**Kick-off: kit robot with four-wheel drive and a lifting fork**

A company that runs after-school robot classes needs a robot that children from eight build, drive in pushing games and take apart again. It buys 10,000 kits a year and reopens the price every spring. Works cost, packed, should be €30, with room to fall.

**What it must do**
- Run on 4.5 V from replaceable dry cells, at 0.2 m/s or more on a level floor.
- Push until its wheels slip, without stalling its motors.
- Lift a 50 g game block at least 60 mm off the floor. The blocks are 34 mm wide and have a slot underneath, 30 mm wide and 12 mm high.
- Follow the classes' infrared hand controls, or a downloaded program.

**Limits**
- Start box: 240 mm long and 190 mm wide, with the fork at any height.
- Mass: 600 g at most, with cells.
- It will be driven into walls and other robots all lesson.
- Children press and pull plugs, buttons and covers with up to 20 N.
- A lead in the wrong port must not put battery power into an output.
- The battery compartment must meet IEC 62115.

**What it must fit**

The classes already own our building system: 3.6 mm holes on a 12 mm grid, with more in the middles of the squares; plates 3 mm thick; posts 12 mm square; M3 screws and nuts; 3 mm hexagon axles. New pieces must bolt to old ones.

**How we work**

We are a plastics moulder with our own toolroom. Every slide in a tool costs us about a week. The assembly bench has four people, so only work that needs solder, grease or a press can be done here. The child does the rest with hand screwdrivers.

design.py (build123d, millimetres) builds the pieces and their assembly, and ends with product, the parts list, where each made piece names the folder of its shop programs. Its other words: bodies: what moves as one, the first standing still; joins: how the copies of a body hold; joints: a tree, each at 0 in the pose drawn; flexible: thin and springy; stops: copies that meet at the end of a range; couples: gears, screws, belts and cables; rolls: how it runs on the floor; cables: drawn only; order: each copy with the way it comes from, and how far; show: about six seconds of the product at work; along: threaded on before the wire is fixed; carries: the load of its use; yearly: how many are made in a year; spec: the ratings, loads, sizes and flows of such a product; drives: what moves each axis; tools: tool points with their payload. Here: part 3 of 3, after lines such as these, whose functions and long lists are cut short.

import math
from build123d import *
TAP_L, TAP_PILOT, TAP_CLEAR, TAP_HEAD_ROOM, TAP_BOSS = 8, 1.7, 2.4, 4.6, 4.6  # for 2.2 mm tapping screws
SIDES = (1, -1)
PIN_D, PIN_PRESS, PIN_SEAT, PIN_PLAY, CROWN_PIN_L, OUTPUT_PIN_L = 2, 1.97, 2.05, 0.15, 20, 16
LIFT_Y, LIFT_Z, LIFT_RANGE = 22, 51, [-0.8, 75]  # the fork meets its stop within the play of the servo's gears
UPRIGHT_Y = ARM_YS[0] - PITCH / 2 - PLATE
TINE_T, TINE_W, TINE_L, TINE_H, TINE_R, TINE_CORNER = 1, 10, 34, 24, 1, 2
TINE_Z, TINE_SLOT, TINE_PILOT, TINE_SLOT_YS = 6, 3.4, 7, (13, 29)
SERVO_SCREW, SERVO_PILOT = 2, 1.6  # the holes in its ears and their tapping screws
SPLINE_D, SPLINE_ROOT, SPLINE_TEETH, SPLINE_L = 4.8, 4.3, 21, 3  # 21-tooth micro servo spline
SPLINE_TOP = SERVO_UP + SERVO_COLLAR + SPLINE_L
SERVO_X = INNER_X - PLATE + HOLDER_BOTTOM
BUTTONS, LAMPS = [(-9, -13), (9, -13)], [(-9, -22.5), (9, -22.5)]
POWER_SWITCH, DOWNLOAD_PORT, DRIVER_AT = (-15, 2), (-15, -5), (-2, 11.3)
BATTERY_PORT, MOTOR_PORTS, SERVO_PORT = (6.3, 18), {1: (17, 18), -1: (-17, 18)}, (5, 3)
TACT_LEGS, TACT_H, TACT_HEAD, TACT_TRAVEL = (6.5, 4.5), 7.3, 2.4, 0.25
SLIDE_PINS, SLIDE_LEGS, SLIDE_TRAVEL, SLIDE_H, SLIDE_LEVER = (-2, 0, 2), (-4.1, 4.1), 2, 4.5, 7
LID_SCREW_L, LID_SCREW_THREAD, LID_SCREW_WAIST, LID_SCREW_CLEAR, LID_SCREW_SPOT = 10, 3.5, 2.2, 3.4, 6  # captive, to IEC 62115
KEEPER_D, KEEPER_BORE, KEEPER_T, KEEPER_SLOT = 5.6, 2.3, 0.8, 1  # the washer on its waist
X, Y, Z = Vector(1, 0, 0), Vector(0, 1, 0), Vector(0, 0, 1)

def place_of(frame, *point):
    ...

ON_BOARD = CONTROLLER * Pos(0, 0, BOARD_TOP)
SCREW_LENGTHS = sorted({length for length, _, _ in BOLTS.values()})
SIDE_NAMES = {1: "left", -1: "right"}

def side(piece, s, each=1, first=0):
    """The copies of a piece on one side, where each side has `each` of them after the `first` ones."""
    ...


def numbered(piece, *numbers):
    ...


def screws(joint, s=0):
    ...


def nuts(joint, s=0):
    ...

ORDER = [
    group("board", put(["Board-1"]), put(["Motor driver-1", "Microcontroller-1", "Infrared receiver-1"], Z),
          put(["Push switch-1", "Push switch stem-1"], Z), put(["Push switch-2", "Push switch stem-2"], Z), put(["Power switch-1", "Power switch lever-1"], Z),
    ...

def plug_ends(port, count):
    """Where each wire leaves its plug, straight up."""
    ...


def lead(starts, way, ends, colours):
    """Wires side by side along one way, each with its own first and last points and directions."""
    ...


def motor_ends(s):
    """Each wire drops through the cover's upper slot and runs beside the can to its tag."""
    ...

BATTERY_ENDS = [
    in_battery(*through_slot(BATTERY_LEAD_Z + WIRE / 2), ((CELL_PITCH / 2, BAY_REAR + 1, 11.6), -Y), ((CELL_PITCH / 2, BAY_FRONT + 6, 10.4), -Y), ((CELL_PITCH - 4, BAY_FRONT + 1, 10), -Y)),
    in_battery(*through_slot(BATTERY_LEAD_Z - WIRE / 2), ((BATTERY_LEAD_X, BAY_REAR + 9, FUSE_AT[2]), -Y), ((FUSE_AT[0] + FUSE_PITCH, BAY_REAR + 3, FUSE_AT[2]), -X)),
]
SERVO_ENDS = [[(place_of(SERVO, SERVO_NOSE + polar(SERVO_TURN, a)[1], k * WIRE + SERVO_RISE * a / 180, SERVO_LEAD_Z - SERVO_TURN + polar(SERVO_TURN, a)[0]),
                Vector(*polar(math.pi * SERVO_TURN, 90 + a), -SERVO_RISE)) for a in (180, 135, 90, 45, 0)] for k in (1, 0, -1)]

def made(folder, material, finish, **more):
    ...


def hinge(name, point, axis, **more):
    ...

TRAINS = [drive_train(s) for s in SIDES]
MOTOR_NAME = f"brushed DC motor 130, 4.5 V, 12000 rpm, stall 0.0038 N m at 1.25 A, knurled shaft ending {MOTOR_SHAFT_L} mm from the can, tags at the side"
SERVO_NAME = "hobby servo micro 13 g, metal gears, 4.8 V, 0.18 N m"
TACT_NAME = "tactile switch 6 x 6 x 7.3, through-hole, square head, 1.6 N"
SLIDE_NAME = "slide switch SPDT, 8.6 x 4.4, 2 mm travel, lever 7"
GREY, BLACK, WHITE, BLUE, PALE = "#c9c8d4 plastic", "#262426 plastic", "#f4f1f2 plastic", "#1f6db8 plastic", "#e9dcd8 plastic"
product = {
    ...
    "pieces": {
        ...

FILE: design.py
        "Rail": made("rail", "PA6", WHITE),  # its holes are the axles' bearings
        "Side strip": made("side_strip", "ABS", WHITE),
        "Edge strip": made("tail", "ABS", BLUE),  # four holes long, so that it ends behind the tyre's crown
        "Tail": made("tail", "ABS", WHITE),
        "Stop strip": made("stop_strip", "ABS", BLUE),  # it ties the two halves together, and takes what the fork pushes
        "Tie": made("tie", "ABS", "#f09a2e plastic"),
        "Long post": made("long_post", "ABS", BLACK),
        "Arm post": made("arm_post", "ABS", BLACK),
        "Short post": made("short_post", "ABS", BLACK),
        "Rear post": made("short_post", "ABS", BLACK),
        "Cube": made("cube", "ABS", BLACK),
        "Bracket": made("bracket", "ABS", "#fbc942 plastic"),
        "Rivet": made("rivet", "PA6", "#efe8d6 plastic", flexible=True),  # only its two legs bend
        "Spacer": made("spacer", "PA6", BLACK),
        "Collar": made("collar", "TPE", "#6d6f70 plastic"),
        "Front axle": made("front_axle", "steel C45", "blackened steel"),
        "Rear axle": made("rear_axle", "steel C45", "blackened steel"),
        "Sprocket": made("sprocket", "ABS", "#8e8482 plastic"),
        "Gear": made("gear", "acetal (POM)", PALE),
        "Idler": made("idler", "PA6", PALE),
        "Idler bush": made("idler_bush", "acetal (POM)", BLACK),
        "Wheel": made("wheel", "PP", "#dcd2d4 plastic"),
        "Tyre": made("tyre", "rubber NR", "black rubber"),
        "Gearcase base": made("gearcase_base", "ABS", BLACK),
        "Gearcase cover": made("gearcase_cover", "ABS", BLACK),
        "Motor pinion": made("motor_pinion", "acetal (POM)", WHITE),
        "Crown gear": made("crown_gear", "PA6", WHITE),
        "Compound gear": made("compound_gear", "acetal (POM)", WHITE),
        "Output gear": made("output_gear", "PA6", WHITE),
        "Output bush": made("output_bush", "acetal (POM)", WHITE),
        "Servo holder": made("servo_holder", "ABS", WHITE),
        "Crank": made("crank", "PA6-GF30", BLACK),
        "Pivot plate": made("pivot_plate", "ABS", BLACK),
        "Tine": made("tine", "steel DC01", "nickel"),
        "Controller base": made("controller_base", "PC", "#4d4b5c plastic"),  # base and cover are smoked and half clear, and pass infrared
        "Controller cover": made("controller_cover", "PC", "#4d4b5c plastic"),
        "Button cap": made("button_cap", "ABS", "#f5822a plastic"),
        "Board": made("board", "FR4", "#15181c plastic"),
        "Battery tray": made("battery_tray", "ABS", WHITE),
        "Battery lid": made("battery_lid", "ABS", WHITE),
        "Motor": {"bought": MOTOR_NAME, "material": "steel", "finish": "zinc steel", "grams": 16.6},
        "Motor shaft": {"bought": MOTOR_NAME, "material": "steel", "finish": "steel", "grams": 0.3},
        "Motor capacitor": {"bought": "ceramic capacitor 100 nF 50 V, leaded", "material": "ceramic", "finish": "#c8842c plastic", "grams": 0.1},
        "Servo": {"bought": SERVO_NAME, "material": "pa6, glass-filled", "finish": WHITE, "grams": 12.7},
        "Servo output": {"bought": SERVO_NAME, "material": "brass", "finish": "brass", "grams": 0.7,
                         "threads": [{"male": False, "d": 2, "pitch": 0.4, "from": [0, 0, SPLINE_TOP], "to": [0, 0, SPLINE_TOP - 4.5]}]},
        "Motor driver": {"bought": "dual H-bridge DRV8411, HTSSOP-16, 1.65 to 11 V, with current limit", "material": "epoxy", "finish": "black plastic", "grams": 0.07},
        "Microcontroller": {"bought": "microcontroller ATtiny1616, SOIC-20, 1.8 to 5.5 V", "material": "epoxy", "finish": "black plastic", "grams": 0.5},
        "Infrared receiver": {"bought": "infrared receiver module 38 kHz, surface-mounted, top view, 2.5 to 5.5 V", "material": "epoxy", "finish": "black plastic", "grams": 0.1},
        "Push switch": {"bought": TACT_NAME, "material": "pa6", "finish": "black plastic", "grams": 0.25},
        "Push switch stem": {"bought": TACT_NAME, "material": "pom", "finish": "red plastic", "grams": 0.05},
        "Power switch": {"bought": SLIDE_NAME, "material": "zinc steel", "finish": "zinc steel", "grams": 0.37},
        "Power switch lever": {"bought": SLIDE_NAME, "material": "pom", "finish": "black plastic", "grams": 0.04},
        "Lamp": {"bought": "LED 5", "finish": "#c8303c plastic"},
        "Header": {"bought": "pin header 1x2, 2.54 mm pitch, straight, 3 A", "material": "brass", "finish": "black plastic", "grams": 0.12},
        "Battery header": {"bought": "pin header 1x3, middle pin left out, 2.54 mm pitch, straight, 3 A", "material": "brass", "finish": "black plastic", "grams": 0.14},
        "Servo header": {"bought": "pin header 1x3, 2.54 mm pitch, straight, 3 A", "material": "brass", "finish": "black plastic", "grams": 0.18},
        "Download socket": {"bought": "pin header, female 1x3, 2.54 mm pitch, 7.1 mm high", "material": "pbt, glass-filled", "finish": "black plastic", "grams": 0.12},
        "Battery plug": {"bought": "keyed crimp plug, 3 ways, keying peg in the middle one, 2.54 mm, 3 A, red", "material": "pa6", "finish": "#d8283c plastic", "grams": 0.4},
        "Motor plug": {"bought": "keyed crimp plug, 2 poles, 2.54 mm, 3 A, black", "material": "pa6", "finish": "black plastic", "grams": 0.3},
        "Servo plug": {"bought": "keyed crimp plug, 3 poles, 2.54 mm, 3 A, black", "material": "pa6", "finish": "black plastic", "grams": 0.4},
        "Cell": {"bought": "CELL AAA", "grams": 11.5},  # alkaline
        "Fuse": {"bought": "resettable fuse, PTC, radial leads, 1.85 A hold, 16 V", "material": "epoxy", "finish": "#d9a521 plastic", "grams": 0.5},
        "Bridge contact": {"bought": "AAA battery contact, double, spring and button", "material": "spring steel, nickel plated", "finish": "nickel", "grams": 0.8, "flexible": True},
        "Minus contact": {"bought": "AAA battery contact, spring", "material": "spring steel, nickel plated", "finish": "nickel", "grams": 0.4, "flexible": True},
        "Plus contact": {"bought": "AAA battery contact, button", "material": "steel, nickel plated", "finish": "nickel", "grams": 0.4},
        "Crown pin": {"bought": f"ISO2338 {PIN_D}x{CROWN_PIN_L}"},
        "Output pin": {"bought": f"ISO2338 {PIN_D}x{OUTPUT_PIN_L}"},
        "Insert": {"bought": "INSERT M3x4"},
        "Case screw": {"bought": f"TAPPING 2.2x{TAP_L}"},
        "Servo screw": {"bought": f"TAPPING {SERVO_SCREW}x{TAP_L}"},
        "Lid screw": {"bought": f"captive pan head screw M3x{LID_SCREW_L}, waisted, cross recess", "material": "steel", "finish": "blackened steel", "grams": 0.8,
                      "threads": [{"male": True, "d": 3, "pitch": 0.5, "from": [0, 0, LID_SCREW_THREAD - LID_SCREW_L], "to": [0, 0, -LID_SCREW_L]}]},
        "Retaining washer": {"bought": f"retaining washer for M3, nylon, {KEEPER_D} x {KEEPER_T}", "material": "pa6", "finish": WHITE, "grams": 0.02, "flexible": True},
        "Crank screw": {"bought": "ISO7045 M2x5"},  # it and the screws of gearmotors and idlers carry a nylon locking patch
        **{f"Screw M3x{n}": {"bought": f"ISO7045 M3x{n}", "finish": "blackened steel"} for n in SCREW_LENGTHS},
        "Nut": {"bought": "ISO4032 M3", "finish": "blackened steel"},
    },
    "bodies": {
        "frame": ["Deck-1"],
        **{name: copies for bodies, _, _ in TRAINS for name, copies in bodies.items()},
        "lift": ["Servo output-1", "Crank-1", "Crank screw-1", "Long post-3", "Arm post-1", "Tie-1", "Upright-1", "Tine-1", "Tine-2",
                 *[copy for joint in ("crank", "tie", "upright", "tine") for copy in screws(joint) + nuts(joint)]],
        "mode button": ["Push switch stem-1", "Button cap-1"],
        "start button": ["Push switch stem-2", "Button cap-2"],
        "power": ["Power switch lever-1"],
    },
    "joins": [
        *[[a, b, how] for s in SIDES for copies, hosts, how in (
            (side("Motor pinion", s), side("Motor shaft", s), "press"), (side("Motor capacitor", s), side("Motor", s), "solder"),
            (side("Crown pin", s) + side("Output pin", s), side("Gearcase base", s), "press"),
            (side("Insert", s, 2), side("Gearcase cover", s), "press"),  # all inserts are knurled, and melted in
            (side("Collar", s, 4)[:2], side("Front axle", s), "press"), (side("Collar", s, 4)[2:], side("Rear axle", s), "press"), (side("Collar", s, 4)[3:], side("Wheel", s), "press"),
            (side("Tyre", s), side("Wheel", s), "press"),  # stretched on between the flanges
            (side("Rivet", s), side("Deck", s), "snap"), (side("Button cap", s), side("Push switch stem", s), "press"),
        ) for a in copies for b in hosts],
        *[[copy, "Controller base-1", "press"] for copy in numbered("Insert", 5, 6)],
        *[[copy, "Battery tray-1", "press"] for copy in numbered("Insert", 7, 8)], ["Insert-9", "Battery lid-1", "press"],
        *[[copy, "Board-1", "solder"] for copy in ["Motor driver-1", "Microcontroller-1", "Infrared receiver-1", "Power switch-1", "Battery header-1", "Servo header-1", "Download socket-1", *numbered("Push switch", 1, 2), *numbered("Lamp", 1, 2), *numbered("Header", 1, 2)]],
        ["Fuse-1", "Minus contact-1", "solder"],
        # The plugs hold by their sprung contacts and pull off by hand
        ["Battery plug-1", "Battery header-1", "press"], ["Motor plug-1", "Header-1", "press"], ["Motor plug-2", "Header-2", "press"], ["Servo plug-1", "Servo header-1", "press"],
    ],
    "joints": [
        *[joint for _, joints, _ in TRAINS for joint in joints],
        hinge("lift", (SERVO_X - SPLINE_TOP + SPLINE_L, LIFT_Y, LIFT_Z), -X, range=LIFT_RANGE),
        *[{"name": name, "type": "slide", "on": "frame", "moves": name, "at": list(place_of(ON_BOARD, *place, TACT_H)), "axis": [0, 0, -1], "range": [0, TACT_TRAVEL]}
          for name, place in zip(("mode button", "start button"), BUTTONS)],
        {"name": "power", "type": "slide", "on": "frame", "moves": "power", "at": list(place_of(ON_BOARD, *POWER_SWITCH, 4)), "axis": [1, 0, 0], "range": [0, SLIDE_TRAVEL]},
    ],
    "stops": [{"joint": "lift", "at": LIFT_RANGE[0], "between": [nuts("tine")[-1], "Stop strip-1"]}],
    "couples": [couple for _, _, couples in TRAINS for couple in couples],
    "rolls": {"along": [0, -1, 0], "wheels": [wheel for s in SIDES for wheel in ([f"{SIDE_NAMES[s]} wheel", *side("Tyre", s)], [f"{SIDE_NAMES[s]} roller", *side("Sprocket", s, 3)])]},
    "drives": [
        *[{"joint": f"{SIDE_NAMES[s]} wheel", "by": side("Motor", s) + side("Motor shaft", s), "rated": 0.05, "peak": 0.075, "speed": 880} for s in SIDES],
        {"joint": "lift", "by": ["Servo-1", "Servo output-1"], "rated": 0.06, "peak": 0.14, "speed": 560},
    ],
    "tools": [{"on": "Tine-1", "at": [0, UPRIGHT_Y - TINE_L / 2, TINE_Z + TINE_T], "payload_kg": 0.05}],
    "carries": [{"on": ["Tine-1", "Tine-2"], "newtons": 0.5}],

    # Rails: VBAT 4.5 V from three AAA cells, through a 1.85 A resettable fuse in their case and the battery lead to J1, a 2.6 A fuse and two MOSFETs that the power switch turns on; it cuts all drives.
    #   VM 4.5 V, 2.6 A at most. Half-used cells (3.75 V, 1.1 ohm) still hold 2 V while both motors start and the fork holds its load; the driver works from 1.65 V, and the step-up converter from 0.9 V.
    #   A 5.1 V, 5 W Zener diode across VM takes what the motors generate when the robot is pushed by hand.
    #   +5V, 0.8 A at most, from that converter, for the servo, the microcontroller, the infrared receiver, the two buttons and the two lamps.
    # Left and right motor: from the two bridges of a DRV8411, each limited to 0.6 A (1.3 W in a jammed motor), through J2 or J3 and a two-wire lead; 100 nF across each motor. Starts are ramped over 0.25 s.
    # Lift servo: +5V (0.76 A stalled) through a resettable fuse that holds 0.3 A and trips at 0.6, ground and a pulse from the microcontroller, through J4 and a three-wire lead.
    # The microcontroller reads a shunt in each of the three drives, and lets go of one that has stalled for a second. It is steered by infrared, and takes programs through J5. There are no brakes or encoders.
    "cables": [
        *lead(plug_ends(BATTERY_PORT, 3), [(-43, 69, 93), (-30, 72, 95), (-8, 81, 93), (6, 87, 88), (19, 94, 77), (36, 99, 69), (53, 100, 76), (60, 101, 98), (52, 101, 114), (38, 100, 122),
                                           (25, 99, 117), (20, 98, 104), (24, 98, 88), (32, 95, 76)], BATTERY_ENDS, ("red", "black")),
        *lead(plug_ends(MOTOR_PORTS[1], 2), [(-31, 66, 91), (-20, 66, 91), (-10, 66, 86), (-5, 66, 76), (-4, 66, 58), (0, 63, 46), (11, 55, 38), (23, 42, 36), (27, 29, 38), (31, 20, 40), (33.5, 14.5, 38)],
              motor_ends(1), ("red", "black")),
        *lead(plug_ends(MOTOR_PORTS[-1], 2), [(-70, 69, 94), (-66, 76, 94), (-60, 83, 82), (-52, 94, 70), (-42, 109, 66), (-34, 116, 54), (-30, 108, 42), (-29, 80, 37), (-27, 45, 36), (-27, 29, 38), (-31, 20, 40), (-33.5, 14.5, 38)],
              motor_ends(-1), ("red", "black")),
        *lead(plug_ends(SERVO_PORT, 3), [(-54, 52, 103), (-52, 53, 115), (-37, 55, 122), (-24, 57, 119), (-12, 59, 107), (-4, 60, 93), (-1, 61, 76), (3, 62, 63), (12, 62, 55), (27, 60, 54), (38, 56, 54), (42, 46, 54), (41.5, 30, 54)],
              SERVO_ENDS, ("white", "red", "black")),
    ],
    "order": ORDER,
    "show": [
        {"move": {"power": SLIDE_TRAVEL}, "seconds": 0.3}, {"light": True, "seconds": 0.2}, {"move": {"start button": TACT_TRAVEL}, "seconds": 0.2}, {"move": {"start button": 0}, "seconds": 0.2},
        {"move": {"roll": 160}, "seconds": 1.8}, {"move": {"lift": 60}, "seconds": 1},
        {"move": {"roll": 0}, "seconds": 1.8}, {"move": {"lift": 0}, "seconds": 1},
    ],
    "spec": {"grams": 410, "volts": 4.5},
}
